Visit report: technical college, exhibition robot

The college wants a seated, life-size humanoid robot on its own meshed pedestal and deck. It will play stored gestures at open days and fairs, and students should see how it works. They order two a year. They will pay a middling price for good movement, but not for tooling.

- **Size:** an adult of 1.7 to 1.9 m if stood up. Nothing, raised hands included, above 2.3 m. Stand within 1.3 x 1.3 m of floor. Visitors stay behind a barrier 1 m from it.
- **Transport:** 120 kg at most in all. It comes apart into sections of up to 60 kg that pass a 900 mm door.
- **Movement:** 22 driven body axes and ten separately driven fingers. Bow 40°, turn 25° each way at the waist, raise an arm 75° sideways, and bring it forward to horizontal within 2 s. The legs swing too.
- **Hands:** each holds 0.3 kg, such as a flower or leaflet.
- **Supply:** 200 V outlet, lead with IEC C13 connector, 1,200 W for the movements. Network by RJ45.
- **Safety:** an emergency stop behind the stand and another with the attendant. Limbs must not drop without power, and staff must be able to free a trapped visitor.
- **Handling:** an 80 kg person steps on the deck for service. Staff may push 100 N on the chest, or sideways on a foot.
- **Duty:** indoors, 10 to 35 °C, short shows over six hours.
- **Look:** white body, green and red marks, horned helmet, dark visor with a camera behind it. Mechanism in view at neck and elbows; left forearm covered, right one bare.

We are a small special-machine builder with machining, welding and assembly. Nearby suppliers do casting, moulding, sheet work, printing, extrusion, painting, electronics and springs.

## Design

**A sitting figure whose legs carry nothing**

The pelvis is bolted to a steel seat plate, and the legs hang from it. In the rest pose the soles are 23 mm above the deck (677 − 178 − 432 − 44), so each leg lifts only itself.

From hip to crown is 918 mm and from hip to sole 864 mm, which makes a 1.78 m adult. The crown is 1,945 mm above the floor. A raised hand sets the height: shoulder at 1,540 mm, plus 53 mm of upper arm with the trunk leaning back 5°, plus 462 mm of forearm and hand, gives 2.06 m. The joints would let a raised leg reach about 0.2 m past the deck's front, and an outstretched arm about 0.5 m past its side; the controller must stop both sooner.

**Choices that shape the robot**

| Question | Chosen | Alternative, and why it loses |
|---|---|---|
| Power | Electric, 24 V | Air cylinders need a compressor; the site offers mains and network |
| Feet | Hanging | Standing on the deck blocks leg swings and ties three joints together |
| Knee | Ball screw actuator in the thigh | A rotary module is 101 mm long; the side plates are 64 mm apart |
| Thigh | Fork of two plates | 100 N at the foot, 0.8 m away, bends a single 56 x 5 mm plate by over 0.5 rad |
| Waist reducer | Size 25, 156 N m of tilt | Size 20 bears 91 N m; the bow's peak is 120 |
| Finger drives | In the forearm, with ropes | An actuator 14 x 80 mm does not fit a palm 50 mm long |
| Deck floor | 5 mm aluminium | 4 mm reaches 226 MPa under a foot; it yields at 193 |
| Shells | Printed | Moulds can't be paid back by two sets a year |

**Torque at each axis**

Loads at rest use estimated masses: 20 kg above the waist, 6.3 kg a leg, 4.7 kg an arm. Drives are held to the figures below, even where force and lever, or motor and ratio, could give more.

| Axis | At rest, N m | Drive gives, rated / peak, N m |
|---|---|---|
| Waist pitch | 20 x 9.81 x 0.3 = 59; about 70 with both arms held out | 1,500 N x 47 mm = 70 / 120 |
| Waist yaw | none about its axis | 28 / 57 |
| Shoulder pitch, roll | 13, arm level with payload | 0.4 x 100 x 0.7 = 28 / 57 |
| Arm twist, elbow | 3.2 | 6 / 10; 5.5 / 11 |
| Forearm twist, neck yaw | small | 2 / 3.4 |
| Wrist | 0.4 | 90 N x 11.2 mm = 1.0 / 1.7 |
| Hip | 27, leg straight out | 28 / 64 |
| Knee | 9 | 25 / 45, on a lever of 20 mm at least |
| Ankle | under 1 | 12 / 24 |
| Neck pitch | 2 | 300 N x 44 mm = 13 / 26 |

Waist yaw, shoulders and hips share one module: a frameless motor, strain wave reducer, brake and encoder. The waist has a larger reducer and a housing to suit; the hips' reducers are 160:1, the others 100:1. At 60°/s a shoulder takes 1.5 s for 90°, plus starting and stopping.

Linear actuators move waist pitch, neck pitch, elbows, knees and ankles. Those at neck and elbows stay in view. Twist axes use geared servos behind two ball bearings. In the upper arm these stand 24 mm apart, in neck and forearm 12 mm.

**A thigh that resists a sideways push**

One 5 mm plate lies on the hip reducer. The other turns on an acetal bush round the motor housing. Their middles are 69 mm apart, so a push of 80 N m becomes about 1.2 kN in each plate. A closed box below the hip joins them against twist.

**Fingers that give way**

Six slim actuators stand on a 54 mm circle in each forearm: five for fingers, one for the wrist. A 0.8 mm rope curls the first finger link, bronze couplers bend the outer ones, and a spring opens the finger. With 100 N, a 3.6 mm lever and 70% left after the sheath, a finger has 0.25 N m. Pushed shut, it only slackens its rope.

**Pieces for two robots a year**

| Family | Material | Process, and what it asks |
|---|---|---|
| Stand frames | Mild steel S235 | Sawn square tube, welded; straight and mitred cuts |
| Deck floor, control cover | Aluminium 5052-H32 | Laser cut; the cover folded with 2 mm inner radii |
| Limb and trunk plates | Aluminium 6061-T6; thighs and palms 7075-T6 | Laser cut; fits made afterwards in a jig |
| Joint blocks, yokes, hip plates | Aluminium 6061-T6 | Milled |
| Housings | Aluminium 6061-T6 | Turned |
| Shafts, spindles | Steel C45 | Turned; seats ground |
| Finger links | Aluminium 7075-T6 | Milled from bar |
| Couplers, links | Phosphor bronze | Laser cut |
| Hip bushes, sleeves | Acetal | Turned |
| Body shells | PA12 | Powder printed, filled and sprayed; 3 mm walls with bosses |
| Coloured marks, visor | Resin | Printed; marks glued on ledges, visor polished for the camera |

Motors, reducers, actuators, bearings, brakes, supply and main controller are bought. The six limb boards are made to our own design.

**Stopping without dropping**

Two stop buttons in series, one on the pedestal's back and one on a pendant, open two contactors in the motor supply. The main controller stays on. Spring-applied brakes hold most axes. Gears hold forearm twist and neck yaw, and screws hold wrists and closed fingers. After a stop, a hold-to-run button frees the brakes of one limb, or of the trunk and neck, with the motors dead. A helper must then bear the freed part's weight. Should the helper slip, up to 20 kg of trunk drops on whoever is trapped, so the release must also short the freed drive's motor windings, to let the part sink slowly. How slowly, and how hard the helper must push against the short, is to be tested. The left leg's release frees waist yaw too.

**Cables across moving joints**

Each limb has a board in the pelvis or chest, so one supply loom serves it. The waist bundle has 470 mm between clips and needs 425. The ankle's lead has 485 mm and needs 463. All mains gear sits behind one earthed cover in the pedestal, whose back is open for hands and plugs.

**Assembly and transport**

Joint modules are built and tested on the bench. The pelvis goes on the seat, then come the legs in their shells, the trunk, arms and head. Chest shells and helmet are last, and each cable is laid before its shell is closed. For transport, four M8 screws free the robot from the seat; its looms pass the seat slot with plugs on. Four more free the pedestal from the deck. Two M8 lifting eyes fit the shoulder beam with the helmet off.

**Check against the brief**

| Target | Verdict |
|---|---|
| Adult of 1.7 to 1.9 m | Met: 1.78 m |
| Height 2.3 m; floor 1.3 x 1.3 m | Met: 2.06 m; 1.13 x 1.17 m |
| Barrier at 1 m | Missed by the stored show: one gesture carries the left hand about 0.25 m past the deck's side, which leaves 0.75 m. An outstretched hand would leave about 0.5 m and a raised foot 0.8 m, but a visitor's arm reaches some 0.85 m. So the controller must keep both hands over the deck, with the elbow bent while an arm is out sideways, and let no foot go more than 0.1 m past the deck's front. That leaves 1 m before a hand and 1 - 0.1 = 0.9 m before a foot, and is to be proved before the first show. The gesture must be drawn anew with the elbow bent, clear of chest and thighs, and with no more weight on the arm's twist than it can hold; the model doesn't have that yet |
| 120 kg in all | To be weighed. The budget is 96 kg, but the deck alone comes to 46 |
| Sections of 60 kg, 900 mm door | Deck met: 46 kg, 350 mm on edge. Robot about 620 mm wide, pedestal 360 mm; both to be weighed |
| 22 axes, ten fingers | Met: 2 at the waist, 2 at the neck, 6 in each arm, 3 in each leg; 5 fingers a hand |
| Bow, turn, sideways arm | Met: 45°, 30°, 85° |
| Arm forward within 2 s | To be tested |
| 0.3 kg a hand | Met at wrist, elbow and shoulder: 0.4 of 1.0, 3.2 of 5.5 and 13 of 28 N m; grip to be tested |
| 200 V, 1,200 W, C13, RJ45 | Met: C14 inlet and RJ45 socket; the controller holds the motors to 50 A at 24 V, which is 1,200 W. The logic draws 1 A more from the same 1,200 W supply, so that limit must drop to 49 A |
| Stops, holding without power | Provided; to be tested on every axis |
| Freeing a trapped visitor | Missed in part: braked axes have a release, but closed fingers, forearm twist and neck yaw have none. A cable cutter must come with the pendant for the ropes, which can be reached at both wrists. Those twist and yaw servos need a slipping clutch between gears and encoder, set just above their 3.4 N m peak; whether one fits into the 46 mm behind the flange has to be worked out |
| 80 kg on the deck | Met standing: 800 x 301.5 / 4 on a 100 mm strip gives 145 MPa of 193. Missed for a hard step on the free edge: it doubles the stress, to 290 MPa, so a ledge on each end rail must carry the sheet's front and back edges; the step is then to be tested |
| 100 N on chest or foot | To be tested; about 8 mm of movement is expected at the shoe |
| Six hours, 10 to 35 °C | To be tested |
| Look | Met: white shells, green and red marks, horns, camera behind a smoked visor; neck and elbows open, only the left forearm covered |
| Middling price | Not costed; no moulds |

Hip and waist pitch are the tightest drives: a leg held nearly straight out, or a full bow with both arms held out, uses about all the rated torque, so shows should keep those poses short. The hands are not for handshakes. Within the joints' ranges an upper arm can meet the chest, the right hand the left thigh, and a tipped foot the deck, so the controller must refuse such poses. The nod is ended only by the stop in its actuator, at 26°; without it the helmet would meet the chest at about 49°. The ankle lead's 22 mm of slack needs careful clipping. The reducers' mounting faces must be checked against the maker's drawing before housings are cut.

The model that follows still lacks the deck's ledges, the shorting of freed motors, the servos' clutches and the cable cutter. I hold the robot back from shows until these are made, the hard step on the deck, the freeing of a trapped visitor and the controller's limits have been tested, and the left arm's gesture is drawn anew, since each keeps someone from being hurt.

design.py (build123d, millimetres) builds the pieces and their assembly, and ends with product, the parts list, where each made piece names the folder of its shop programs. Its other words: bodies: what moves as one, the first standing still; joins: how the copies of a body hold; joints: a tree, each at 0 in the pose drawn; flexible: thin and springy; loops: pins that close a linkage; couples: gears, screws, belts and cables; springs: their two ends; cables: drawn only; order: each copy with the way it comes from, and how far; show: about six seconds of the product at work; yearly: how many are made in a year; spec: the ratings, loads, sizes and flows of such a product; drives: what moves each axis; tools: tool points with their payload. Part 1 of 5:

FILE: design.py
"""A seated life-size exhibition humanoid: 22 body axes and 10 finger drives, on a meshed pedestal and deck.

The robot faces -y and its left is +x. Limbs are drawn hanging along -z from their own joint, and posed when they are put in.
"""
import math
from bisect import bisect
from collections import defaultdict
from contextlib import contextmanager
from functools import cache
from itertools import accumulate

from build123d import *


# ---------------------------------------------------------------- skeleton
DECK_TOP = 350
PEDESTAL_W, PEDESTAL_D, PEDESTAL_H = 360, 380, 610
SEAT = DECK_TOP + PEDESTAL_H
HIP_X, HIP_Y, HIP_Z, SPLAY = 169, -48, 67, 5  # from the middle of the seat's front edge
THIGH_L = 380
ANKLE_Y, ANKLE_Z = 85, -432  # from the knee
WAIST_Y, WAIST_Z = 45, 265  # from the seat
SHOULDER_X, SHOULDER_Y, SHOULDER_Z = 230, -17, 315  # from the waist's pitch axis
NECK_Y, NECK_Z = -5, 495
UPPER_ARM_L, FOREARM_L = 305, 262
PHALANX = {"Proximal link": 45, "Middle link": 28, "Tip link": 24}

# Pose, in degrees from the upright body with hanging limbs; pairs are left, right
HIP_POSE, KNEE_POSE = 62, 73
KNEE_RAKE = 11  # the line from knee to ankle leans back by this when the shin's front is upright
SHOULDER_POSE, TWIST_POSE, ELBOW_POSE = (31, 31), (1, 10), (66, 60)
FOREARM_POSE, WRIST_POSE = (29, 40), (-3, -7)
CURL_POSE = 10  # at each knuckle

# ---------------------------------------------------------------- threads and fits
PITCH = {2: 0.4, 2.5: 0.45, 3: 0.5, 4: 0.7, 5: 0.8, 6: 1, 8: 1.25}
CLEAR = {2: 2.4, 2.5: 2.9, 3: 3.4, 4: 4.5, 5: 5.5, 6: 6.6, 8: 9}
CAP_HEAD = {2: 3.8, 2.5: 4.5, 3: 5.5, 4: 7, 5: 8.5, 6: 10, 8: 13}
BUTTON_HEAD = {3: 5.7, 4: 7.6, 5: 9.5, 6: 10.5, 8: 14}
KEY = {2: 1.5, 2.5: 2, 3: 2.5, 4: 3, 5: 4, 6: 5, 8: 6}
TIGHT, GRIP, PLAY, LEAD_IN = 0.02, 0.01, 0.04, 0.5  # a pressed pin's hole is TIGHT under; a bearing's seats have GRIP; a pilot or running shaft is PLAY under
SLIDE, PIN_LEAD_IN, END_PLAY = 0.02, 0.3, 0.1  # of pins and shafts that are pushed in by hand
EDGE_BREAK = 0.3  # on the cut edges of plates that are too long for the tumbler
X, Y, Z = Vector(1, 0, 0), Vector(0, 1, 0), Vector(0, 0, 1)
SIDES = (1, -1)


def aim(point, way):
    """A place at point whose z axis runs along way."""
    return Location(Plane(point, z_dir=way))


def polar(r, angle, z=0):
    return Vector(r * math.cos(math.radians(angle)), r * math.sin(math.radians(angle)), z)


def ring(d, count, z=0, start=0):
    """Points spaced evenly on a circle of diameter d about the z axis."""
    return [polar(d / 2, start + 360 * k / count, z) for k in range(count)]


def grid(xs, ys, zs):
    return [Vector(x, y, z) for x in xs for y in ys for z in zs]


def both(v):
    return (v, -v)


def section(*points):
    """The half section of a round piece, from (radius, z) corners."""
    return Face(Wire.make_polygon([(r, 0, z) for r, z in points]))


def tube(d, bore, z0, z1):
    return section((bore / 2, z0), (d / 2, z0), (d / 2, z1), (bore / 2, z1))


def rounded(plane, *corners):
    """A face from corners (u, v) or (u, v, radius) on the plane."""
    face = Face(Wire.make_polygon([(c[0], c[1], 0) for c in corners]))
    for u, v, r in (c for c in corners if len(c) > 2):
        face = face.fillet_2d(r, [face.vertices().sort_by_distance((u, v, 0))[0]])
    return plane * (face if face.normal_at().Z > 0 else -face)


def belt(plane, *discs):
    """A face bounded as by a belt round discs (u, v, radius), listed anticlockwise. A radius of 0 is a corner; a negative one is a hollow."""
    runs = []
    for (u, v, r), (p, q, s) in zip(discs, discs[1:] + discs[:1]):
        out = polar(1, math.degrees(math.atan2(q - v, p - u) - math.acos((r - s) / math.hypot(p - u, q - v))))
        runs.append((Vector(u, v) + out * r, Vector(p, q) + out * s))
    edges = []
    for (a, b), (c, _) in zip(runs, runs[1:] + runs[:1]):
        edges += [Edge.make_line(a, b)] + ([Edge.make_tangent_arc(b, b - a, c)] if (c - b).length > 1e-6 else [])
    return plane * Face(Wire(edges))


def cut_round(points, way, outline):
    """Takes a round hole of this half section out of the piece in hand at each point; z is the depth along way."""
    tool = Solid.revolve(section((0, outline[0][1]), *outline, *([(0, outline[-1][1])] if outline[-1][0] else [])), 360, Axis.Z)
    add([aim(p, way) * tool for p in points], mode=Mode.SUBTRACT)


def drill(points, way, d, depth, point=False):
    cut_round(points, way, [(d / 2, 0), (d / 2, depth)] + [(0, depth + 0.3 * d)] * point)


def core(d):
    """The tapping drill."""
    return round(d - PITCH[d] + 0.001, 1 if d > 3 else 2)


def tap(points, way, d, depth):
    """A blind thread, with its core hole three pitches deeper."""
    r, end = core(d) / 2, depth + 3 * PITCH[d]
    cut_round(points, way, [(d / 2, 0), (d / 2, depth), (r, depth), (r, end), (0, end + 0.6 * r)])


def seat(points, way, d, depth, through=True, lead=LEAD_IN):
    """A reamed or bored seat with a lead-in at each mouth."""
    r = d / 2
    cut_round(points, way, [(r + lead, 0), (r, lead)] + ([(r, depth - lead), (r + lead, depth)] if through else [(r, depth)]))


def pin_hole(points, way, d, depth):
    """A reamed hole that a pin of diameter d slides into."""
    seat(points, way, d + SLIDE, depth, lead=PIN_LEAD_IN)


def counterbore(points, way, d, sunk, depth):
    r = math.ceil(CAP_HEAD[d] + 0.5) / 2
    cut_round(points, way, [(r, 0), (r, sunk), (CLEAR[d] / 2, sunk), (CLEAR[d] / 2, depth)])


def countersink(points, way, d, depth):
    r, head = CLEAR[d] / 2, 1.12 * d
    cut_round(points, way, [(head, 0), (r, head - r), (r, depth)])


def threads(points, way, d, depth, male=False):
    """The threads of a bought part."""
    return [{"male": male, "d": d, "pitch": PITCH[d], "from": list(Vector(p)), "to": list(Vector(p) + way * depth)} for p in points]


# ---------------------------------------------------------------- standard parts
@cache
def make_screw(standard, d, length):
    """A socket screw: ISO4762 cap, ISO7380 button or ISO10642 countersunk."""
    r, tip = d / 2, min(0.1 * d, 0.6)
    if standard == "ISO4762":
        big, top, key = CAP_HEAD[d] / 2, d, KEY[d]
        head = [(r, 0), (big, 0), (big, 0.9 * d), (big - 0.1 * d, top)]
    elif standard == "ISO7380":
        big, top, key = BUTTON_HEAD[d] / 2, 0.55 * d, 0.62 * d
        head = [(r, 0), (big, 0), (big, 0.08 * d), (0.8 * big, 0.3 * d), (0.42 * d, top)]
    else:
        top, key = 0, 0.62 * d
        head = [(r, -0.62 * d), (1.12 * d, 0)]
    with BuildPart() as screw:
        revolve(section((0, -length), (r - tip, -length), (r, tip - length), *head, (0, top)), Axis.Z)
        with BuildSketch(Plane.XY.offset(top)):
            RegularPolygon(key / 2, 6, major_radius=False)
        extrude(amount=-0.45 * d, mode=Mode.SUBTRACT)
    return screw.part


@cache
def make_ring(d, bore, length):
    """A washer, shim, insert, bush or bearing ring, standing on z = 0."""
    with BuildPart() as part:
        revolve(tube(d, bore, 0, length), Axis.Z)
    return part.part


@cache
def make_grommet(d, bore, grip):
    """For a hole of diameter d in a wall from z = 0 to grip."""
    r, lip = d / 2, d / 2 + 0.8
    with BuildPart() as grommet:
        revolve(section((bore / 2, -1), (lip, -1), (lip, 0), (r, 0), (r, grip), (lip, grip), (lip, grip + 1), (bore / 2, grip + 1)), Axis.Z)
    return grommet.part


CLIP_T = 2


def clip_centre(d):
    return Vector(0, d / 2 + 6.5, d / 2 + CLIP_T + 0.1)


@cache
def make_cable_clip(d):
    """A P-clip, drawn from its screw; the cable runs along x."""
    centre = clip_centre(d)
    with BuildPart() as clip:
        extrude(Face(Wire.make_circle(centre.Z, Plane(centre, z_dir=X))), 5, both=True)
        with Locations((0, centre.Y / 2 - 2.5, CLIP_T / 2)):
            Box(10, centre.Y + 5, CLIP_T)
        drill([centre + X * 5], -X, d, 10)
        drill([Z * 0], Z, CLEAR[4], CLIP_T)
    return clip.part


@cache
def make_nut(d, flats, height):
    with BuildPart() as nut:
        with BuildSketch():
            RegularPolygon(flats / 2, 6, major_radius=False)
            Circle(d / 2, mode=Mode.SUBTRACT)
        extrude(amount=height)
    return nut.part


@cache
def make_dowel(d, length):
    r, tip = d / 2, min(0.1 * d, 0.8)
    with BuildPart() as pin:
        revolve(section((0, 0), (r - tip, 0), (r, tip), (r, length - tip), (r - tip, length), (0, length)), Axis.Z)
    return pin.part


# Shoulder screws to ISO 7379, by their shoulder: thread, its length, head, head's height
FIT_SCREWS = {4: (3, 7, 7, 3), 5: (4, 8, 9, 4), 10: (8, 13, 16, 7)}
# Headed hinge pins: head, head's height; and their DIN 6799 clips: groove, outside, thickness
HINGE_PINS, E_CLIPS = {6: (9, 1.5), 10: (13, 2)}, {6: (5, 11, 0.7), 10: (8, 16, 1)}


@cache
def make_fit_screw(d, length):
    thread, long, head, high = FIT_SCREWS[d]
    r, t, end = d / 2, thread / 2, -length - long
    with BuildPart() as screw:
        revolve(section((0, end), (0.8 * t, end), (t, end + 0.2 * t), (t, -length), (r, -length), (r, 0), (head / 2, 0), (head / 2, high - 0.4), (head / 2 - 0.4, high), (0, high)), Axis.Z)
        with BuildSketch(Plane.XY.offset(high)):
            RegularPolygon(d / 4, 6, major_radius=False)
        extrude(amount=-0.6 * high, mode=Mode.SUBTRACT)
    return screw.part


def fit_screw_threads(d, length):
    return threads([-Z * length], -Z, *FIT_SCREWS[d][:2], True)


@cache
def make_set_screw(d, length):
    r = d / 2
    with BuildPart() as screw:
        revolve(section((0, -length), (0.76 * r, -length), (r, 0.24 * r - length), (r, 0), (0, 0)), Axis.Z)
        with BuildSketch():
            RegularPolygon(d / 4, 6, major_radius=False)
        extrude(amount=-0.4 * d, mode=Mode.SUBTRACT)
    return screw.part


@cache
def make_hinge_pin(d, grip):
    """Drawn from under its head."""
    (head, high), (groove, _, clip) = HINGE_PINS[d], E_CLIPS[d]
    r, near = d / 2, -grip - END_PLAY
    far, end = near - clip - 0.05, near - clip - 1.3
    with BuildPart() as pin:
        revolve(section((0, end), (r - 0.4, end), (r, end + 0.4), (r, far), (groove / 2, far), (groove / 2, near), (r, near), (r, 0), (head / 2, 0), (head / 2, high), (0, high)), Axis.Z)
    return pin.part


@cache
def make_e_clip(d):
    """It is open toward +x."""
    groove, outside, thick = E_CLIPS[d]
    with BuildPart() as clip:
        revolve(tube(outside, groove, 0, thick), Axis.Z)
        Box(outside, 0.85 * groove, 2 * outside, align=(Align.MIN, Align.CENTER, Align.CENTER), mode=Mode.SUBTRACT)
    return clip.part


@cache
def make_o_ring(bore, cord):
    with BuildPart() as seal:
        Torus((bore + cord) / 2, cord / 2)
    return seal.part


# Ball bearings: bore, outside, width, outside of the inner ring, flange diameter, flange width
BEARINGS = {"6800": (10, 19, 5, 12.9, 0, 0), "6903": (17, 30, 7, 21.2, 0, 0), "F6902": (15, 28, 7, 19.2, 30.5, 1.5), "F6801": (12, 21, 5, 14.9, 23, 1)}


def journal(name):
    return BEARINGS[name][0] + GRIP


def race_seat(name):
    return BEARINGS[name][1] - GRIP


def raceway(r, width, play):
    """The groove that the balls run in; they are drawn as a rib of the outer ring"""
    low, high = width / 2 - 0.8 + play, width / 2 + 0.8 - play
    return (r, low), (r - 0.5, low), (r - 0.5, high), (r, high)


@cache
def make_inner_ring(name):
    bore, _, w, land, _, _ = BEARINGS[name]
    with BuildPart() as inner:
        revolve(section((bore / 2 + 0.3, 0), (land / 2, 0), *raceway(land / 2, w, 0), (land / 2, w), (bore / 2 + 0.3, w), (bore / 2, w - 0.3), (bore / 2, 0.3)), Axis.Z)
    return inner.part


@cache
def make_outer_ring(name):
    """The outer ring with its balls and shields."""
    _, d, w, land, flange, lip = BEARINGS[name]
    r, inner, shield = d / 2, land / 2 + 0.1, d / 2 - 1.2
    rim = [(r, w - lip), (flange / 2, w - lip), (flange / 2, w)] if flange else [(r, w - 0.3), (r - 0.3, w)]
    with BuildPart() as outer:
        revolve(section((inner, 0.3), (shield, 0.3), (shield, 0), (r - 0.3, 0), (r, 0.3), *rim, (shield, w), (shield, w - 0.3), (inner, w - 0.3), *raceway(inner, w, 0.05)[::-1]), Axis.Z)
    return outer.part


INSERT_L = {3: 5, 4: 8}


@cache
def make_insert(d):
    with BuildPart() as insert:
        revolve(tube(d + 1, d, -INSERT_L[d], 0), Axis.Z)
    return insert.part


@cache
def make_standoff(d, flats, length, stud):
    """A male-female hexagon spacer: the body stands on z = 0 and the stud points down."""
    with BuildPart() as spacer:
        with BuildSketch():
            RegularPolygon(flats / 2, 6, major_radius=False)
        extrude(amount=length)
        revolve(tube(d, 0, -stud, 0), Axis.Z)
        drill([Z * length], -Z, d, 2 * d)
    return spacer.part


# ---------------------------------------------------------------- joint module: waist yaw, shoulders and hips
# Along z, with the output face at 0. The reducer is a flat strain wave unit with a crossed roller bearing and a lip seal at its output.
MODULE_D, MODULE_PILOT, OUTPUT_D, PILOT_D, PILOT_H = 70, 50, 44, 16, 3
MOUNT_T, MOUNT_R = 8, 38  # the plate that carries a module
MOUNT_Z, REDUCER_END, HOUSING_END, PLATE_END, BRAKE_END, DRIVE_Z, COVER_END = -10, -34, -69, -74, -86, -91, -101
STATOR_D, STATOR_BORE, STATOR_Z, STATOR_L = 50, 30, -46, 14
# The end turns stand out of the stack, at the rear with the leads' joints, and have air all round
WINDING_D, WINDING_BORE, WINDING_FRONT, WINDING_REAR, WINDING_AIR = 46, 32, 4, 4.5, 1
WINDING_END = STATOR_Z - STATOR_L - WINDING_REAR
FRONT_BEARING_Z, REAR_BEARING_Z, SHAFT_NOSE, SHAFT_TAIL = STATOR_Z + WINDING_FRONT + WINDING_AIR, -71, -24, -87
BRAKE_DISC_Z, BRAKE_DISC_T, COVER_EAR_T = PLATE_END - 7.5, 3, 3.5
ROTOR_SEAT, NOSE_D, TAIL_D, FLAT = 12, 8, 6, 0.5
COVER_D, COVER_WALL, BRAKE_D, SOCKET_Y = 56, 2, 40, 14
# The three phases leave the motor by bushes, pass the drive's notch, and plug in from outside; so does the brake's lead
PHASE_D, LEAD_BUSH_D, LEAD_R, MOTOR_SOCKET_Y = 2, 3.2, 22.5, -12
PHASE_WAYS, BRAKE_WAY = [polar(LEAD_R, angle) for angle in (253, 265, 277)], polar(BRAKE_D / 2 + PHASE_D / 2, 291)
# The grease is shut in by a lip seal on the rotor shaft, and by an O-ring in the reducer's back
SEAL_D, SEAL_T, SEAL_Z, O_RING_CORD, O_RING_GROOVE = 17, 3, -35, 1, 0.75
WAVE_WASHER_T = 0.8  # as fitted; it preloads the rotor's rear bearing, which slides in its seat
TIE_CIRCLE, TIE_BORE, BRAKE_CIRCLE, DRIVE_CIRCLE = 63, 3.6, 33, 44
# Frame sizes: outside, pilot, output flange, its screws and the case's (thread, circle, number, first angle), and the output's dowel
# Size 20 bears a tilt of 91 N m. Size 25 bears 156: the bowing trunk asks 58 at rest, and 120 at the waist's peak.
FRAMES = {20: (MODULE_D, MODULE_PILOT, OUTPUT_D, (5, 32, 8, 0), (4, 62, 8, 0), polar(18.5, 67.5)), 25: (85, 62, 56, (6, 42, 6, 30), (5, 75, 8, 22.5), polar(24, 0))}
# Their motor faces: the flexspline's cup, pilot bore, O-ring, and the motor's four screws (thread, circle, first angle)
MOTOR_FACES, MOTOR_FLANGE_T = {20: (OUTPUT_D, MODULE_PILOT, 52, (3, TIE_CIRCLE, 0)), 25: (63, 67, 69, (4, 78, 45))}, 6
REDUCERS = {"Reducer 100": (20, 100), "Reducer 160": (20, 160), "Waist reducer": (25, 100)}  # frame size and ratio
# The pilot centres what lies on an output, and a diamond pin only clocks it: its lands bear along the circle, and its relieved flanks let the hole stray toward or from the axis
OUTPUT_PIN, OUTPUT_PIN_L, OUTPUT_PIN_LAND, OUTPUT_PIN_RELIEF = 3, 10, 0.5, 0.4


def output_holes(size=20):
    _, circle, count, start = FRAMES[size][3]
    return ring(circle, count, 0, start)


def mount_holes(size=20, z=MOUNT_Z + MOUNT_T):
    _, circle, count, start = FRAMES[size][4]
    return ring(circle, count, z, start)


def motor_holes(size, z=REDUCER_END):
    _, circle, start = MOTOR_FACES[size][3]
    return ring(circle, 4, z, start)


def case_threads(size):
    return threads(mount_holes(size, MOUNT_Z), -Z, FRAMES[size][4][0], 10) + threads(motor_holes(size), Z, MOTOR_FACES[size][3][0], 9)


def output_threads(size):
    return threads(output_holes(size), -Z, FRAMES[size][3][0], 12)


def zero_mark(r, z0, z1):
    """A line on the case's pilot and one on the output's rim; the drive's absolute encoder is zeroed with the two in line."""
    with Locations((0, -r, (z0 + z1) / 2)):
        Box(0.5, 1, z1 - z0, mode=Mode.SUBTRACT)


def d_section(d, z):
    """A round with one flat, across the z axis."""
    with BuildSketch(Plane.XY.offset(z)) as shape:
        Circle(d / 2)
        with Locations((d - FLAT, 0)):
            Rectangle(d, d, mode=Mode.SUBTRACT)
    return shape.sketch


@cache
def make_reducer_case(size):
    outside, spigot, flange, _, (screw, *_), _ = FRAMES[size]
    cup, back, o_ring, (motor_screw, *_) = MOTOR_FACES[size]
    r, pilot, bore, room = outside / 2, spigot / 2, flange / 2 + 0.2, cup / 2 + 0.2
    with BuildPart() as case:
        revolve(section((bore, -4), (pilot - LEAD_IN, -4), (pilot - 0.01, -4.5), (pilot - 0.01, MOUNT_Z), (r, MOUNT_Z), (r, REDUCER_END), (back / 2, REDUCER_END), (back / 2, REDUCER_END + 2.2),
                        (room, REDUCER_END + 2.2), *[(room, -13), (bore, -13)] * (cup > flange)), Axis.Z)
        revolve(tube(o_ring + 2.8 * O_RING_CORD, o_ring, REDUCER_END, REDUCER_END + O_RING_GROOVE), Axis.Z, mode=Mode.SUBTRACT)
        drill(mount_holes(size, MOUNT_Z), -Z, screw, 10)
        drill(motor_holes(size), Z, motor_screw, 9)
        zero_mark(bore + 1, -4.3, -3)
    return case.part


@cache
def make_reducer_output(size):
    """The output flange with the flexspline behind it."""
    _, _, flange, (screw, *_), _, dowel = FRAMES[size]
    r, cup, pilot = flange / 2, MOTOR_FACES[size][0] / 2, (PILOT_D - PLAY) / 2
    with BuildPart() as output:
        revolve(section((0, PILOT_H), (pilot - LEAD_IN, PILOT_H), (pilot, PILOT_H - LEAD_IN), (pilot, 0), (r, 0), *[(r, -13.2), (cup, -13.2)] * (cup > r),
                        (cup, -31), (cup - 0.8, -31), (cup - 0.8, -14), (0, -14)), Axis.Z)
        drill(output_holes(size), -Z, screw, 12)
        drill([dowel], -Z, OUTPUT_PIN - TIGHT, OUTPUT_PIN_L / 2)
        zero_mark(r, -4, 0)
    return output.part


@cache
def make_diamond_pin():
    """Its round shank lies below z = 0; the lands of its head face along y."""
    r, half, land = OUTPUT_PIN / 2, OUTPUT_PIN_L / 2, OUTPUT_PIN_LAND / 2
    with BuildPart() as pin:
        with Locations(-Z * half):
            add(make_dowel(OUTPUT_PIN, OUTPUT_PIN_L))
        for s in SIDES:
            extrude(rounded(Plane.XY, (s * land, r), (s * (r - OUTPUT_PIN_RELIEF), 0), (s * land, -r), (s * OUTPUT_PIN, -r), (s * OUTPUT_PIN, r)), half, mode=Mode.SUBTRACT)
    return pin.part


@cache
def make_wave_generator(size):
    with BuildPart() as wave:
        revolve(tube(MOTOR_FACES[size][0] - 2, 0, -31, SHAFT_NOSE), Axis.Z)
        extrude(d_section(NOSE_D, SHAFT_NOSE), -7, mode=Mode.SUBTRACT)
    return wave.part


@cache
def make_stator():
    r, bore, outer, inner = (STATOR_D - PLAY) / 2, STATOR_BORE / 2, WINDING_D / 2, WINDING_BORE / 2
    front, back = STATOR_Z + WINDING_FRONT, STATOR_Z - STATOR_L
    with BuildPart() as stator:
        revolve(rounded(Plane.XZ, (bore, STATOR_Z), (inner, STATOR_Z), (inner, front, 2), (outer, front, 2), (outer, STATOR_Z), (r, STATOR_Z),
                        (r, back), (outer, back), (outer, WINDING_END, 1), (inner, WINDING_END, 2), (inner, back), (bore, back)), Axis.Z)
    return stator.part


@cache
def make_motor_housing(size):
    """On a size 20 the tie screws pass through it into the reducer. For size 25 it has a flange with screws of its own, and the tie screws end in it."""
    r, rim, pilot, bore, race = MODULE_D / 2, FRAMES[size][0] / 2, (MOTOR_FACES[size][1] - PLAY) / 2, STATOR_D / 2, race_seat("6800") / 2
    nose, seal, room, under, c = SEAL_Z + SEAL_T, SEAL_D / 2, WINDING_D / 2 + WINDING_AIR, REDUCER_END - MOTOR_FLANGE_T, LEAD_IN
    flange = [(rim, under + c), (rim - c, under), (r, under)] * (rim > r)
    with BuildPart() as housing:
        revolve(section((seal, nose - c), (seal + c, nose), (pilot - c, nose), (pilot, nose - c), (pilot, REDUCER_END), (rim - c, REDUCER_END), (rim, REDUCER_END - c), *flange, (r, HOUSING_END + c), (r - c, HOUSING_END),
                        (bore + c, HOUSING_END), (bore, HOUSING_END + c), (bore, STATOR_Z), (room, STATOR_Z), (room, FRONT_BEARING_Z),
                        (race + c, FRONT_BEARING_Z), (race, FRONT_BEARING_Z + c), (race, FRONT_BEARING_Z + 5), (seal, FRONT_BEARING_Z + 5)), Axis.Z)
        drill(motor_holes(size), -Z, CLEAR[4] if flange else TIE_BORE, REDUCER_END - HOUSING_END)
        if flange:
            tap(ring(TIE_CIRCLE, 4, HOUSING_END), Z, 3, 8)
    return housing.part


@cache
def make_bearing_plate():
    r, pilot, race, nose, c = MODULE_D / 2, (STATOR_D - PLAY) / 2, (BEARINGS["6800"][1] + 0.02) / 2, WINDING_END - WINDING_AIR, LEAD_IN
    thick, floor = nose - PLATE_END, REAR_BEARING_Z - WAVE_WASHER_T
    with BuildPart() as plate:
        revolve(section((race + c, nose), (pilot - c, nose), (pilot, nose - c), (pilot, HOUSING_END), (r - c, HOUSING_END), (r, HOUSING_END - c), (r, PLATE_END + c), (r - c, PLATE_END),
                        (race - 2, PLATE_END), (race - 2, floor), (race, floor), (race, nose - c)), Axis.Z)
        drill(ring(TIE_CIRCLE, 4, PLATE_END), Z, CLEAR[3], HOUSING_END - PLATE_END)
        drill(ring(BRAKE_CIRCLE, 2, PLATE_END), Z, 3, thick)
        drill(ring(TIE_CIRCLE, 2, PLATE_END, 45), Z, 3, HOUSING_END - PLATE_END)
        drill([p + Z * PLATE_END for p in PHASE_WAYS], Z, LEAD_BUSH_D, thick)
    return plate.part


@cache
def make_shaft_seal():
    r, lip = SEAL_D / 2 + 0.02, BEARINGS["6800"][0] / 2 - 0.02
    with BuildPart() as seal:
        revolve(section((lip + 0.4, 0), (r, 0), (r, SEAL_T), (r - 1, SEAL_T), (r - 1, 1), (lip + 1.2, 1), (lip + 1.2, 2.6), (lip + 0.3, 2.6), (lip, 2)), Axis.Z)
    return seal.part


@cache
def make_rotor_shaft():
    nose, race, hub, tail = (NOSE_D - PLAY) / 2, journal("6800") / 2, (ROTOR_SEAT - PLAY) / 2, (TAIL_D - PLAY) / 2
    front, rear, c = SEAL_Z + SEAL_T + 0.5, REAR_BEARING_Z - 1, 0.3
    with BuildPart() as shaft:
        revolve(section((0, SHAFT_NOSE), (nose - c, SHAFT_NOSE), (nose, SHAFT_NOSE - c), (nose, front), (race - c, front), (race, front - c), (race, FRONT_BEARING_Z), (hub, FRONT_BEARING_Z),
                        (hub, REAR_BEARING_Z + 5), (race, REAR_BEARING_Z + 5), (race, rear + c), (race - c, rear), (tail, rear), (tail, SHAFT_TAIL + c), (tail - c, SHAFT_TAIL), (0, SHAFT_TAIL)), Axis.Z)
        for r, end, length in ((nose, SHAFT_NOSE, SHAFT_NOSE - front - 0.3), (tail, SHAFT_TAIL, 9)):  # flats for the wave generator and the brake disc
            with Locations((r - FLAT + 2, 0, end)):
                Box(4, 10, 2 * length, mode=Mode.SUBTRACT)
    return shaft.part


@cache
def make_brake_body():
    with BuildPart() as brake:
        revolve(tube(BRAKE_D, 9, BRAKE_END, PLATE_END), Axis.Z)
        revolve(tube(27, 0, BRAKE_DISC_Z - 0.2, BRAKE_DISC_Z + BRAKE_DISC_T + 0.2), Axis.Z, mode=Mode.SUBTRACT)
        counterbore(ring(BRAKE_CIRCLE, 2, BRAKE_END), Z, 3, 2, PLATE_END - BRAKE_END)
    return brake.part


@cache
def make_brake_disc():
    with BuildPart() as disc:
        revolve(tube(26, 0, BRAKE_DISC_Z, BRAKE_DISC_Z + BRAKE_DISC_T), Axis.Z)
        extrude(d_section(TAIL_D, BRAKE_DISC_Z), BRAKE_DISC_T, mode=Mode.SUBTRACT)
    return disc.part


@cache
def make_servo_drive():
    """A round drive board with the encoder chip in its middle, a keyed supply socket, and a side-entry socket for motor and brake."""
    with BuildPart() as drive:
        revolve(tube(COVER_D - 2 * COVER_WALL - 1, 0, DRIVE_Z - 1.6, DRIVE_Z), Axis.Z)
        with Locations((0, 0, DRIVE_Z + 0.4)):
            Box(5, 5, 0.8)
        with Locations((0, SOCKET_Y, DRIVE_Z - 5.6)):
            Box(16, 7, 8)
        with Locations((0, 1, DRIVE_Z - 3)):
            Box(24, 14, 3)
        with Locations((0, MOTOR_SOCKET_Y + 2.5, DRIVE_Z - 4.1)):
            Box(19, 5, 5)
        with Locations((0, -BRAKE_D / 2 + 3, DRIVE_Z)):
            Box(20, 10, 6, align=(Align.CENTER, Align.MAX, Align.CENTER), mode=Mode.SUBTRACT)  # the leads' notch
        drill(ring(DRIVE_CIRCLE, 2, DRIVE_Z), -Z, CLEAR[2.5], 1.6)
    return drive.part


@cache
def make_module_cover():
    r, inner, floor = COVER_D / 2, COVER_D / 2 - COVER_WALL, COVER_END + COVER_WALL
    with BuildPart() as cover:
        with BuildSketch(Plane.XY.offset(PLATE_END)):
            SlotCenterToCenter(TIE_CIRCLE, 7, rotation=45)
            Circle(inner + 1, mode=Mode.SUBTRACT)
        extrude(amount=-COVER_EAR_T)
        revolve(section((inner, PLATE_END), (r, PLATE_END), (r, COVER_END + 1), (r - 1, COVER_END), (0, COVER_END), (0, floor), (inner, floor)), Axis.Z)
        with BuildSketch(Plane.XY.offset(floor)):
            with PolarLocations(DRIVE_CIRCLE / 2, 2):
                Circle(3.2)
        extrude(amount=DRIVE_Z - 1.6 - floor)
        drill(ring(DRIVE_CIRCLE, 2, DRIVE_Z - 1.6), -Z, 1.7, 6)
        drill(ring(TIE_CIRCLE, 2, PLATE_END, 45), -Z, CLEAR[3], COVER_EAR_T)
        with Locations((0, SOCKET_Y, COVER_END)):
            Box(17, 8, 6, mode=Mode.SUBTRACT)  # the socket's window
        with Locations((0, MOTOR_SOCKET_Y + 2, COVER_END)):
            Box(24, r, 2 * (DRIVE_Z - COVER_END) + 2, align=(Align.CENTER, Align.MAX, Align.CENTER), mode=Mode.SUBTRACT)  # a finger plugs in motor and brake here
        with Locations(*[(0, y, COVER_END) for y in (-5, 0, 5)]):
            Box(22, 2, 6, mode=Mode.SUBTRACT)  # vents
    return cover.part


@cache
def make_tapping_screw(d, length):
    with BuildPart() as screw:
        revolve(section((0, -length), (0.1 * d, -length), (d / 2, 0.8 * d - length), (d / 2, 0), (0.92 * d, 0), (0.92 * d, 0.4 * d), (0.6 * d, 0.65 * d), (0, 0.65 * d)), Axis.Z)
    return screw.part


def module_seat(at, size=20):
    """The pilot bore and countersunk holes for a module whose output face lies at this place."""
    way, (_, pilot, _, _, (screw, *_), _) = -Plane(at).z_dir, FRAMES[size]
    seat([(at * Pos(0, 0, MOUNT_Z + MOUNT_T)).position], way, pilot, MOUNT_T)
    countersink([(at * Pos(p)).position for p in mount_holes(size)], way, screw, MOUNT_T)


def output_seat(at, thick, holes):
    """The pilot bore, dowel hole and screw holes of a plate that lies on a module's output face."""
    way = Plane(at).z_dir
    seat([at.position], way, PILOT_D, thick)
    drill([(at * Pos(FRAMES[20][-1])).position], way, OUTPUT_PIN + SLIDE, thick)
    drill([(at * Pos(p)).position for p in holes], way, CLEAR[5], thick)


# ---------------------------------------------------------------- twist cartridge: arms, forearms and neck
# Along z, with the spindle's face at 0
CARTRIDGE_D, CARTRIDGE_Z, CARTRIDGE_END, SERVO_FLANGE_END = 46, -11, -35, -40
SPINDLE_D, SPINDLE_T, SPINDLE_END, RACE_Z, CLIP_Z, CLIP_GROOVE, CLIP_LUG = 31, 10, -34.5, -13, -32, 16.2, 3.8
SPINDLE_CIRCLE, CARTRIDGE_CIRCLE = 24, 38
SERVO_D, SERVO_L, SERVO_SHAFT, KEY_W, KEY_TOP, SIDE_SOCKET_Z = 32, {"Arm servo": 75, "Small servo": 46}, 8, 3, 5.4, -54
KEYWAY_W = KEY_W + 0.1  # for the servo's key, DIN 6885 3 x 3, which slides in by hand; it is set in a removable retaining compound, which fills the play
# An upper arm's cartridge is longer by STRETCH: its bearings, 24 apart, bear 61 N m against the 44 of the shoulder's peak
TWIST_BEARING, STRETCH = "6903", 12
TWIST_RING, TWIST_W = BEARINGS[TWIST_BEARING][1:3]
CARTRIDGE_SCREW_Z, TUBE_SCREW_WAYS = (RACE_Z + CLIP_Z - STRETCH) / 2, ring(2, 3, 0, 90)


@cache
def make_cartridge_housing(stretch):
    r, race, end, c = (CARTRIDGE_D - PLAY) / 2, race_seat(TWIST_BEARING) / 2, CARTRIDGE_END - stretch, LEAD_IN
    with BuildPart() as housing:
        revolve(section((race - 1.2, CARTRIDGE_Z), (r - c, CARTRIDGE_Z), (r, CARTRIDGE_Z - c), (r, end + c), (r - c, end), (race + c, end), (race, end + c), (race, RACE_Z), (race - 1.2, RACE_Z)), Axis.Z)
        if stretch:
            tap(ring(CARTRIDGE_CIRCLE, 3, end, 30), Z, 3, 9)
            for p in TUBE_SCREW_WAYS:
                drill([p * r + Z * CARTRIDGE_SCREW_Z], -p, 4, r - race + 1)
        else:
            drill(ring(CARTRIDGE_CIRCLE, 3, end, 30), Z, 3, CARTRIDGE_Z - end)
    return housing.part


@cache
def make_spindle(stretch):
    pilot, r, race, groove, c = (PILOT_D - PLAY) / 2, SPINDLE_D / 2, journal(TWIST_BEARING) / 2, CLIP_GROOVE / 2, LEAD_IN
    clip, end, step = CLIP_Z - stretch, SPINDLE_END - stretch, -18
    with BuildPart() as spindle:
        revolve(section((6, PILOT_H), (pilot - c, PILOT_H), (pilot, PILOT_H - c), (pilot, 0), (r - c, 0), (r, -c), (r, c - SPINDLE_T), (r - c, -SPINDLE_T), (race + 1, -SPINDLE_T), (race + 1, RACE_Z),
                        (race, RACE_Z), (race, clip), (groove, clip), (groove, clip - 1.1), (race, clip - 1.1), (race, end + c), (race - c, end),
                        (SERVO_SHAFT / 2, end), (SERVO_SHAFT / 2, step), (6, step)), Axis.Z)
        with Locations((KEY_TOP / 2, 0, end)):
            Box(KEY_TOP, KEYWAY_W, -2 * end, mode=Mode.SUBTRACT)
        drill(ring(SPINDLE_CIRCLE, 4), -Z, 4, SPINDLE_T)
    return spindle.part


@cache
def make_bearing_spacer(stretch):
    with BuildPart() as spacer:
        revolve(tube(TWIST_RING - 0.1, TWIST_RING - 3, 0, RACE_Z - CLIP_Z - 2 * TWIST_W + stretch), Axis.Z)
    return spacer.part


@cache
def make_circlip():
    r = CLIP_GROOVE / 2
    with BuildPart() as clip:
        with BuildSketch():
            Circle(r + 2.2)
            with Locations((r + CLIP_LUG / 2 - 0.4, 2.4), (r + CLIP_LUG / 2 - 0.4, -2.4)):
                Circle(CLIP_LUG / 2)
                Circle(0.85, mode=Mode.SUBTRACT)
            Circle(r, mode=Mode.SUBTRACT)
            with Locations((r, 0)):
                Rectangle(2 * r, 1.4, mode=Mode.SUBTRACT)
        extrude(amount=1)
    return clip.part


@cache
def make_servo_case(name):
    """A flanged planetary gear motor with its encoder and driver. Its spigot leaves 1.9 round the circlip's lugs."""
    r, spigot, end = (CARTRIDGE_D - 0.4) / 2, (TWIST_RING - PLAY) / 2, SERVO_FLANGE_END - SERVO_L[name]
    with BuildPart() as case:
        revolve(section((spigot - 1.2, CLIP_Z), (spigot, CLIP_Z), (spigot, CARTRIDGE_END), (r, CARTRIDGE_END), (r, SERVO_FLANGE_END), (SERVO_D / 2, SERVO_FLANGE_END), (SERVO_D / 2, end), (0, end),
                        (0, -44.1), (8.1, -44.1), (8.1, -40.9), (SERVO_SHAFT / 2 + 0.05, -40.9), (SERVO_SHAFT / 2 + 0.05, CARTRIDGE_END - 0.5), (spigot - 1.2, CARTRIDGE_END - 0.5)), Axis.Z)
        with Locations((0, SERVO_D / 2 + 2, SIDE_SOCKET_Z) if name == "Arm servo" else (0, 0, end)):
            Box(10, 6, 6)  # keyed socket
        drill(ring(CARTRIDGE_CIRCLE, 3, SERVO_FLANGE_END, 30), Z, CLEAR[3], CARTRIDGE_END - SERVO_FLANGE_END)
    return case.part


@cache
def make_servo_output():
    with BuildPart() as shaft:
        revolve(tube(SERVO_SHAFT - PLAY, 0, -44, -19), Axis.Z)
        revolve(tube(16, 0, -44, -41), Axis.Z)  # the planet carrier
        with Locations((KEY_TOP / 2 - 0.1, 0, -26)):
            Box(KEY_TOP, KEY_W, 12)
    return shaft.part


def spindle_seat(at, thick, sunk, count=4):
    """The pilot recess and counterbored screw holes of a block that lies on a spindle's face."""
    way = Plane(at).z_dir
    seat([at.position], way, PILOT_D, PILOT_H + 0.5, through=False)
    counterbore([(at * Pos(p)).position for p in ring(SPINDLE_CIRCLE, count, thick)], -way, 4, sunk, thick)


# ---------------------------------------------------------------- linear servos
# The rear eye lies on the x axis, the rod points to -z, and the motor with its brake lies beside the screw toward +y.
# pin, eye radius, eye width, tube, rod, motor, motor offset, gear case, tube end, motor end, shortest, stroke
ACTUATORS = {"Large actuator": (10, 11, 14, 26, 14, 30, 30, 36, 150, 120, 172, 75), "Small actuator": (6, 6, 8, 16, 8, 20, 19, 20, 76, 78, 86, 45)}
ACTUATORS["Neck actuator"] = ACTUATORS["Small actuator"]  # with a steeper screw
MICRO_D, MICRO_L, MICRO_ROD, MICRO_SHORTEST, MICRO_STROKE, MICRO_SOCKET_Z, LINK_PIN, LINK_T = 14, 80, 5, 90, 30, -14, 3, 3
# A finger's actuator has the wrist's case and a slower screw; its length runs to the end of its wire clamp, and is FINGER_OPEN with the finger straight
FINGER_SHORTEST, FINGER_STROKE, FINGER_OPEN, CLAMP_D, CLAMP_L = 105, 20, 121, 9, 10
CLAMP_SQUEEZE = 0.2  # of the rope, between the set screw and the floor of its hole


@cache
def make_actuator_case(name):
    pin, eye, width, barrel, rod, motor, offset, gears, end, motor_end, _, _ = ACTUATORS[name]
    with BuildPart() as case:
        extrude(belt(Plane.YZ, (0, 0, eye), (-eye, -eye - 3, 0), (eye, -eye - 3, 0)), width / 2, both=True)
        extrude(belt(Plane.XY.offset(-gears), (0, 0, barrel / 2 + 1), (0, offset, motor / 2 + 1)), gears - eye - 2)
        revolve(tube(barrel, rod + 0.1, -end, -gears), Axis.Z)
        with Locations((0, offset, -gears)):
            Cylinder(motor / 2, motor_end - gears, align=(Align.CENTER, Align.CENTER, Align.MAX))
        with Locations((0, offset, -motor_end - 1.5)):
            Box(10, 6, 3)  # keyed socket
        drill([X * width / 2], -X, pin + PLAY, width)
    return case.part


@cache
def make_actuator_rod(name):
    """Drawn from its own eye."""
    pin, eye, width, _, rod, _, _, gears, _, _, shortest, _ = ACTUATORS[name]
    with BuildPart() as part:
        extrude(belt(Plane.YZ, (0, 0, eye), (rod / 2 + 0.5, eye + 2, 0), (-rod / 2 - 0.5, eye + 2, 0)), width / 2, both=True)
        revolve(tube(rod - 0.04, 0, eye + 1, shortest - gears - 0.2), Axis.Z)
        drill([X * width / 2], -X, pin + PLAY, width)
    return part.part


@cache
def make_micro_case():
    with BuildPart() as case:
        revolve(tube(MICRO_D, 0, -MICRO_L, 0), Axis.Z)
        with Locations((MICRO_D / 2, 0, MICRO_SOCKET_Z)):
            Box(5, 6, 5)  # keyed socket
        drill([-Z * MICRO_L], Z, MICRO_ROD + 0.1, 42.2)
        drill([Z * 0], -Z, 3, 6)
    return case.part


@cache
def make_micro_rod():
    """Drawn from the pin of its clevis."""
    with BuildPart() as rod:
        revolve(tube(MICRO_ROD, 0, 6, MICRO_SHORTEST - MICRO_L + 42), Axis.Z)
        Box(6, 8, 14, align=(Align.CENTER, Align.CENTER, Align.MIN))
        extrude(Face(Wire.make_circle(3, Plane.XZ)), 4, both=True)
        Box(10, LINK_T + 0.3, 9, mode=Mode.SUBTRACT)
        with Locations((0, 0, 13)):
            Box(10, 10, 10, mode=Mode.SUBTRACT)
        revolve(tube(MICRO_ROD, 0, 6, 20), Axis.Z)
        drill([Y * 4], -Y, LINK_PIN, 8)
    return rod.part


@cache
def make_finger_rod():
    """Drawn from its end. The wire slides into it, and with the finger straight a set screw pinches it on the flat floor of a blind hole."""
    with BuildPart() as rod:
        revolve(section((0, 0), (CLAMP_D / 2, 0), (CLAMP_D / 2, CLAMP_L), (MICRO_ROD / 2, CLAMP_L), (MICRO_ROD / 2, FINGER_SHORTEST - MICRO_L + 42), (0, FINGER_SHORTEST - MICRO_L + 42)), Axis.Z)
        drill([Z * 0], Z, WIRE_D + 0.1, 2 * CLAMP_L)
        drill([(CLAMP_D / 2, 0, CLAMP_L / 2)], -X, 3, (CLAMP_D + WIRE_D) / 2)
    return rod.part


# ---------------------------------------------------------------- pivots: knees, ankles and waist; elbows and neck
PLATE_T = 5
# Only the outer rings are pressed. The shaft slides through plates and inner rings, and its screws seat on its own ends, so nothing loads the balls endwise.
# bearing, half the room between the side plates, end screw, washer
PIVOTS = {"Large": ("F6902", 32, 8, (24, 2)), "Small": ("F6801", 23, 6, (18, 1.6))}
WIDE, NARROW, SHIM_ROOM = PIVOTS["Large"][1], PIVOTS["Small"][1], 1
SHIM_T = SHIM_ROOM - END_PLAY  # picked to leave this play
SMALL_EAR_HALF = 10  # the ears that take a small actuator's eye
# pin, half the room between the side plates, eye width
SLEEVES = {"Large sleeve": (10, WIDE, 14), "Ankle sleeve": (6, WIDE, 8), "Small sleeve": (6, NARROW, 8)}
TIE_T, TIE_H, TIE_SCREW_Z, TIE_SHELL_X, TIE_CLIP = 12, 25, 7.5, 21, X * 8


def hub_half(size):
    """Half the width of a block between the flanges of its bearings."""
    return PIVOTS[size][1] - SHIM_ROOM - BEARINGS[PIVOTS[size][0]][5]


def hub_bore(size):
    seat([X * hub_half(size)], -X, race_seat(PIVOTS[size][0]), 2 * hub_half(size))


def shaft_d(size):
    return BEARINGS[PIVOTS[size][0]][0] - SLIDE


def shaft_hole(size):
    return shaft_d(size) + 2 * SLIDE


def eye_slot(name, y, z, half, reach):
    """The slot and pin hole for an actuator's eye at (y, z), between ears that end at x = half; reach is the slot's outline."""
    pin, _, width = ACTUATORS[name][:3]
    extrude(rounded(Plane.YZ, *reach), width / 2 + 0.2, both=True, mode=Mode.SUBTRACT)
    pin_hole([(half, y, z)], -X, pin, 2 * half)


@cache
def make_pivot_shaft(size, plates):
    _, half, screw, _ = PIVOTS[size]
    r, end, c = shaft_d(size) / 2, half + plates + END_PLAY, LEAD_IN
    with BuildPart() as shaft:
        revolve(section((0, -end), (r - c, -end), (r, c - end), (r, end - c), (r - c, end), (0, end)), Axis.Z)
        for s in SIDES:
            tap([Z * s * end], -Z * s, screw, 2 * screw + 1)
    return shaft.part


@cache
def make_sleeve(name):
    pin, half, eye = SLEEVES[name]
    with BuildPart() as sleeve:
        revolve(tube(pin + 4, pin + 0.1, 0, half - eye / 2 - 0.2), Axis.Z)
    return sleeve.part


@cache
def make_tie():
    """A cross bar between two side plates; the shells' screws pass through it."""
    with BuildPart() as tie:
        Box(2 * WIDE, TIE_T, TIE_H)
        for s in SIDES:
            tap(grid([s * WIDE], [0], both(TIE_SCREW_Z)), -X * s, 4, 9)
        drill(grid(both(TIE_SHELL_X), [TIE_T / 2], [0]), -Y, CLEAR[4], TIE_T)
        drill([TIE_CLIP + Y * TIE_T / 2], -Y, 4, TIE_T)  # for a cable clip
    return tie.part


def on_side(x, points):
    return [Vector(x, y, z) for y, z in points]


def tie_holes(ties):
    return [(y, z + dz) for y, z in ties for dz in both(TIE_SCREW_Z)]


def windows(plane, spans, width, depth):
    """Slots that lighten a plate, each from one centre to another."""
    for a, b in spans:
        extrude(belt(plane, (*a, width / 2), (*b, width / 2)), depth, mode=Mode.SUBTRACT)


# ---------------------------------------------------------------- legs; side plates are drawn from x = 0 to their thickness
HIP_PLATE_T, HIP_RING_R = 20, 44  # it takes the reducer in a recess
HIP_PLATE_X = WIDE + MOUNT_Z + MOUNT_T - HIP_PLATE_T
BASE_T = 10
FOOT_Z = BASE_T - HIP_Z  # the pelvis base, from the hip axis
HIP_FOOT_Y, HIP_FOOT_L, HIP_FOOT_W, HIP_FOOT_H = 125, 80, 34, 26
HIP_FOOT_SCREWS = [(HIP_FOOT_Y + dy, FOOT_Z + HIP_FOOT_H / 2) for dy in (-15, 0, 15)]
HIP_FOOT_PINS, HIP_PIN = [(HIP_FOOT_Y + dy, FOOT_Z + HIP_FOOT_H / 2) for dy in both(30)], 6  # they carry the leg's moment
HIP_CLIP = (124, -20)
# The thigh is a fork: one plate on the module's output, the other on a bush round the motor's housing.
HIP_EYE_R, HIP_BUSH_D, HIP_BUSH_FLANGE, HIP_BUSH_PLAY, HIP_BUSH_PRESS = 48, 75, (79, 3), 0.2, 0.08
HIP_BUSH_BEAD, HIP_BUSH_ROOM = (0.5, 0.5, 2), 0.2  # height, land and lead-in of the bead that snaps behind the eye, and its room past the plate
HIP_FOOT_BOLTS = grid([HIP_PLATE_X - HIP_FOOT_W / 2], [HIP_FOOT_Y + dy for dy in both(30)], [FOOT_Z + HIP_FOOT_H])
THIGH_TIES = [(16, -85), (16, -280), (18, -326)]
# The top tie is the back wall of a closed box, which keeps the thigh from twisting
BRACE_D, BRACE_H, BRACE_WALL, BRACE_EDGE = 54, 66, 5, 6
BRACE_Y, BRACE_Z = THIGH_TIES[0][0] + (TIE_T - BRACE_D) / 2, THIGH_TIES[0][1]
BRACE_SCREWS = [(BRACE_Y + dy, BRACE_Z + dz) for dy in both(BRACE_D / 2 - BRACE_EDGE) for dz in both(BRACE_H / 2 - BRACE_EDGE)]
KNEE_ANCHOR, KNEE_LUG, KNEE_R, EAR_HALF = (12, -148), (-14, 52), 26, 17.5
SHIN_TIES = [(62, -140), (68, -342)]
SHIN_SCREWS, KNEE_CORE_Z = [(0, -49), (28, -49), (14, -66)], -36
ANKLE_LUG, ANKLE_R, SOLE_Z, SOLE_T = (32, 0), 20, -44, 3
ANKLE_ANCHOR = (ANKLE_Y + 22, ANKLE_Z + 108)
ANKLE_BASE = SOLE_Z + SOLE_T + PLATE_T
ANKLE_SCREWS = grid(both(20), (-12, 30), [SOLE_Z + SOLE_T])

TOE_SCREWS, HEEL_SCREWS = grid(both(30), (-85, -150), [SOLE_Z + SOLE_T]), grid(both(24), [62], [SOLE_Z + SOLE_T])
SOLE_OUTLINE = [(0, 30, 48), (0, -105, 62), (0, -190, 46)]


@cache
def make_hip_plate():
    back, front = HIP_FOOT_Y + HIP_FOOT_L / 2, HIP_FOOT_Y - HIP_FOOT_L / 2
    with BuildPart() as plate:
        extrude(belt(Plane.YZ, (0, 0, HIP_RING_R), (front, FOOT_Z, 0), (back, FOOT_Z, 0), (back - 12, FOOT_Z + 40, 12)), HIP_PLATE_T)
        seat([X * 0], X, MODULE_D + 0.4, HIP_PLATE_T - MOUNT_T, through=False)
        module_seat(Pos(WIDE - HIP_PLATE_X, 0, 0) * Rot(0, 90, 0))
        drill(on_side(0, HIP_FOOT_PINS), X, HIP_PIN + 0.02, HIP_PLATE_T)
        counterbore(on_side(HIP_PLATE_T, HIP_FOOT_SCREWS), -X, 6, HIP_PLATE_T - MOUNT_T, HIP_PLATE_T)
        tap(on_side(0, [HIP_CLIP]), X, 4, 8)
        windows(Plane.YZ, [((70, -14), (92, -18))], 22, HIP_PLATE_T)
    return plate.part


@cache
def make_hip_foot():
    with BuildPart() as foot:
        with Locations((HIP_PLATE_X - HIP_FOOT_W / 2, HIP_FOOT_Y, FOOT_Z + HIP_FOOT_H / 2)):
            Box(HIP_FOOT_W, HIP_FOOT_L, HIP_FOOT_H)
        tap(on_side(HIP_PLATE_X, HIP_FOOT_SCREWS), -X, 6, 14)
        drill(on_side(HIP_PLATE_X, HIP_FOOT_PINS), -X, HIP_PIN - TIGHT, 9, point=True)
        drill(HIP_FOOT_BOLTS, -Z, CLEAR[8], HIP_FOOT_H)
    return foot.part


@cache
def make_thigh_plate(driven):
    """The driven plate lies on the hip module's output; the other ends in an eye round its motor."""
    top = [(0, 0, 28)] if driven else [(70, -80, -40), (0, 0, HIP_EYE_R)]
    with BuildPart() as plate:
        extrude(belt(Plane.YZ, *top, (-14, -160, 30), (0, -THIGH_L, 29), (14, -300, 16)), PLATE_T)
        if driven:
            output_seat(Rot(0, 90, 0), PLATE_T, output_holes())
        else:
            seat([X * PLATE_T], -X, HIP_BUSH_D, PLATE_T, through=False)
        seat([(0, 0, -THIGH_L)], X, shaft_hole("Large"), PLATE_T)
        pin_hole(on_side(0, [KNEE_ANCHOR]), X, ACTUATORS["Large actuator"][0], PLATE_T)
        drill(on_side(0, BRACE_SCREWS), X, CLEAR[5], PLATE_T)
        drill(on_side(0, tie_holes(THIGH_TIES[1:])), X, CLEAR[4], PLATE_T)
        windows(Plane.YZ, [((-11, -190), (-10, -212)), ((-9, -254), (-8, -276))], 24, PLATE_T)
    return plate.part


@cache
def make_hip_bush():
    """Drawn from under its flange. Flange and bead keep it in the eye; once the motor's housing fills the bore, the bead can't give way."""
    r, bore, (flange, thick), c = (HIP_BUSH_D + HIP_BUSH_PRESS) / 2, (MODULE_D + HIP_BUSH_PLAY) / 2, HIP_BUSH_FLANGE, LEAD_IN
    (bead, land, lead), neck = HIP_BUSH_BEAD, -PLATE_T - HIP_BUSH_ROOM
    crest, end = HIP_BUSH_D / 2 + bead, neck - land - lead
    with BuildPart() as bush:
        revolve(section((bore, thick - c), (bore + c, thick), (flange / 2, thick), (flange / 2, 0), (r, 0), (r, neck), (crest, neck), (crest, neck - land), (r - c, end), (bore, end)), Axis.Z)
    return bush.part


@cache
def make_thigh_brace():
    """The front shell's bosses pass through its front wall, and bear on the back one."""
    back, inner, high = BRACE_D / 2, BRACE_D / 2 - TIE_T, BRACE_H / 2 - BRACE_WALL
    with BuildPart() as brace:
        with BuildSketch(Plane.YZ):
            RectangleRounded(BRACE_D, BRACE_H, BRACE_EDGE)
            with Locations(((BRACE_WALL - TIE_T) / 2, 0)):
                RectangleRounded(BRACE_D - BRACE_WALL - TIE_T, 2 * high, 14, mode=Mode.SUBTRACT)
        extrude(amount=WIDE, both=True)
        for s in SIDES:
            tap([p - (0, BRACE_Y, BRACE_Z) for p in on_side(s * WIDE, BRACE_SCREWS)], -X * s, 5, 13)
        drill(grid(both(TIE_SHELL_X), [-back], [0]), Y, BOSS_D + 1, BRACE_D / 2)
        drill(grid(both(TIE_SHELL_X), [inner], [0]), Y, CLEAR[4], TIE_T)
        drill([TIE_CLIP + Y * inner], Y, 4, TIE_T)  # for a cable clip
    return brace.part


@cache
def make_knee_block():
    y, z = KNEE_LUG
    with BuildPart() as block:
        extrude(belt(Plane.YZ, (0, 0, KNEE_R), (-6, -70, 6), (34, -70, 6), (34, -44, 6)), WIDE, both=True)
        for s in SIDES:  # room for the thigh plates and the bearings' flanges
            extrude(rounded(Plane.YZ.offset(s * hub_half("Large")), (-40, -37), (50, -37), (50, 40), (-40, 40)), s * 5, mode=Mode.SUBTRACT)
        extrude(belt(Plane.YZ, (0, 0, KNEE_R), (y, z, 11)), EAR_HALF, both=True)
        extrude(rounded(Plane.YZ, (-40, KNEE_CORE_Z), (50, KNEE_CORE_Z), (50, -80), (-40, -80)), WIDE - 18, both=True, mode=Mode.SUBTRACT)  # lightening
        hub_bore("Large")
        eye_slot("Large actuator", y, z, EAR_HALF, [(-40, KNEE_R + 4), (40, KNEE_R + 4), (40, 70), (-40, 70)])
        for s in SIDES:
            tap(on_side(s * WIDE, SHIN_SCREWS), -X * s, 5, 13)
    return block.part


@cache
def make_shin_plate():
    with BuildPart() as plate:
        extrude(belt(Plane.YZ, (-2, -49, 10), (14, -140, 14), (ANKLE_Y, ANKLE_Z, 22), (*ANKLE_ANCHOR, 12), (62, -125, 14), (30, -49, 10)), PLATE_T)
        seat([(0, ANKLE_Y, ANKLE_Z)], X, shaft_hole("Large"), PLATE_T)
        drill(on_side(0, SHIN_SCREWS), X, CLEAR[5], PLATE_T)
        drill(on_side(0, tie_holes(SHIN_TIES)), X, CLEAR[4], PLATE_T)
        pin_hole(on_side(0, [ANKLE_ANCHOR]), X, ACTUATORS["Small actuator"][0], PLATE_T)
        for span, width in ((((26, -96), (31, -128)), 40), (((50, -190), (70, -286)), 54), (((86, -370), (86, -392)), 30)):
            windows(Plane.YZ, [span], width, PLATE_T)
    return plate.part


@cache
def make_ankle_block():
    y, z = ANKLE_LUG
    with BuildPart() as block:
        extrude(belt(Plane.YZ, (0, 0, ANKLE_R), (-ANKLE_R, ANKLE_BASE, 0), (y + 7, ANKLE_BASE, 0), (y, z, 7)), hub_half("Large"), both=True)
        for s in SIDES:
            extrude(rounded(Plane.YZ.offset(s * SMALL_EAR_HALF), (ANKLE_R + 1, -14, 6.5), (50, -14), (50, 30), (ANKLE_R + 1, 30)), s * 25, mode=Mode.SUBTRACT)
        hub_bore("Large")
        eye_slot("Small actuator", y, z, SMALL_EAR_HALF, [(ANKLE_R + 1, -40), (50, -40), (50, 30), (ANKLE_R + 1, 30)])
        drill(on_side(WIDE, [(9, -25)]), -X, 16, 2 * WIDE)  # lightening
        tap([p + Z * PLATE_T for p in ANKLE_SCREWS], Z, 5, 12.5)
    return block.part


def sole_face(z):
    (_, a, r), (_, b, s), (_, c, t) = SOLE_OUTLINE
    return belt(Plane.XY.offset(z), (0, a, r), (0, b, s), (0, c, t), (0, b, s))


@cache
def make_foot_plate():
    with BuildPart() as plate:
        extrude(sole_face(SOLE_Z + SOLE_T), PLATE_T)
        countersink(ANKLE_SCREWS, Z, 5, PLATE_T)
        countersink(TOE_SCREWS + HEEL_SCREWS, Z, 4, PLATE_T)
        for span, width in ((((-12, -48), (12, -48)), 50), (((-28, -117), (28, -117)), 44), (((0, -184), (0, -193)), 64), (((-12, 9), (12, 9)), 26)):
            windows(Plane.XY.offset(SOLE_Z + SOLE_T), [span], width, PLATE_T)
    return plate.part


@cache
def make_sole():
    with BuildPart() as sole:
        extrude(sole_face(SOLE_Z), SOLE_T)
        drill(TOE_SCREWS + HEEL_SCREWS + ANKLE_SCREWS, -Z, 12, SOLE_T)
    return sole.part


# ---------------------------------------------------------------- pelvis, from the middle of the seat's front edge
FRAME_T = 8
YAW_Z, WAIST_FRAME = 220, REDUCERS["Waist reducer"][0]  # the waist module's output face, and its size
PELVIS_TOP = YAW_Z + MOUNT_Z
PELVIS_SIDE_X, PELVIS_SIDE_SCREWS = 48, (38, 75, 112)
SEAT_BOLTS = grid(both(95), (55, 115), [BASE_T])
LOOM_Y, LOOM_D = 104, 28
LOOM_SLOT, LOOM_SLOT_W = [((-16, LOOM_Y), (16, LOOM_Y))], 32  # in seat and base; the looms' plugs pass it, so the robot lifts off with its harness
PELVIS_CLIP = (113, 150)
PELVIS_SHELL_SCREWS = {"front": grid(both(92), (30, 55), [PELVIS_TOP + MOUNT_T]), "back": grid(both(85), [108], [PELVIS_TOP + MOUNT_T])}
BOARD_W, BOARD_H, BOARD_R, BOARD_T, BOARD_GAP = 62, 72, 2, 1.6, 8
BOARD_HOLES = grid(both(BOARD_W / 2 - 4), both(BOARD_H / 2 - 4), [0])
# Power sockets on a limb board: 24 V in (XT60), four of them out (XT30), each with a signal socket beside it; and both 12 V rails with CAN (Micro-Fit)
BOARD_IN, BOARD_OUT, BOARD_LOW = (-13, -25), [(x, 31) for x in (-17.1, -5.7, 5.7, 17.1)], (14, -30)
LEG_BOARD = (75, 70)


def hip_place(side):
    return Pos(side * HIP_X, HIP_Y, HIP_Z) * Rot(0, 0, side * SPLAY)


@cache
def make_pelvis_base():
    with BuildPart() as base:
        extrude(rounded(Plane.XY, (-180, 28, 8), (180, 28, 8), (180, 128, 8), (-180, 128, 8)), BASE_T)
        drill(SEAT_BOLTS, -Z, CLEAR[8], BASE_T)
        drill([(hip_place(s) * Pos(p - Z * HIP_FOOT_H)).position for s in SIDES for p in HIP_FOOT_BOLTS], -Z, 8, BASE_T)
        countersink(grid(both(PELVIS_SIDE_X), PELVIS_SIDE_SCREWS, [0]), Z, 4, BASE_T)
        windows(Plane.XY, LOOM_SLOT, LOOM_SLOT_W, BASE_T)
    return base.part
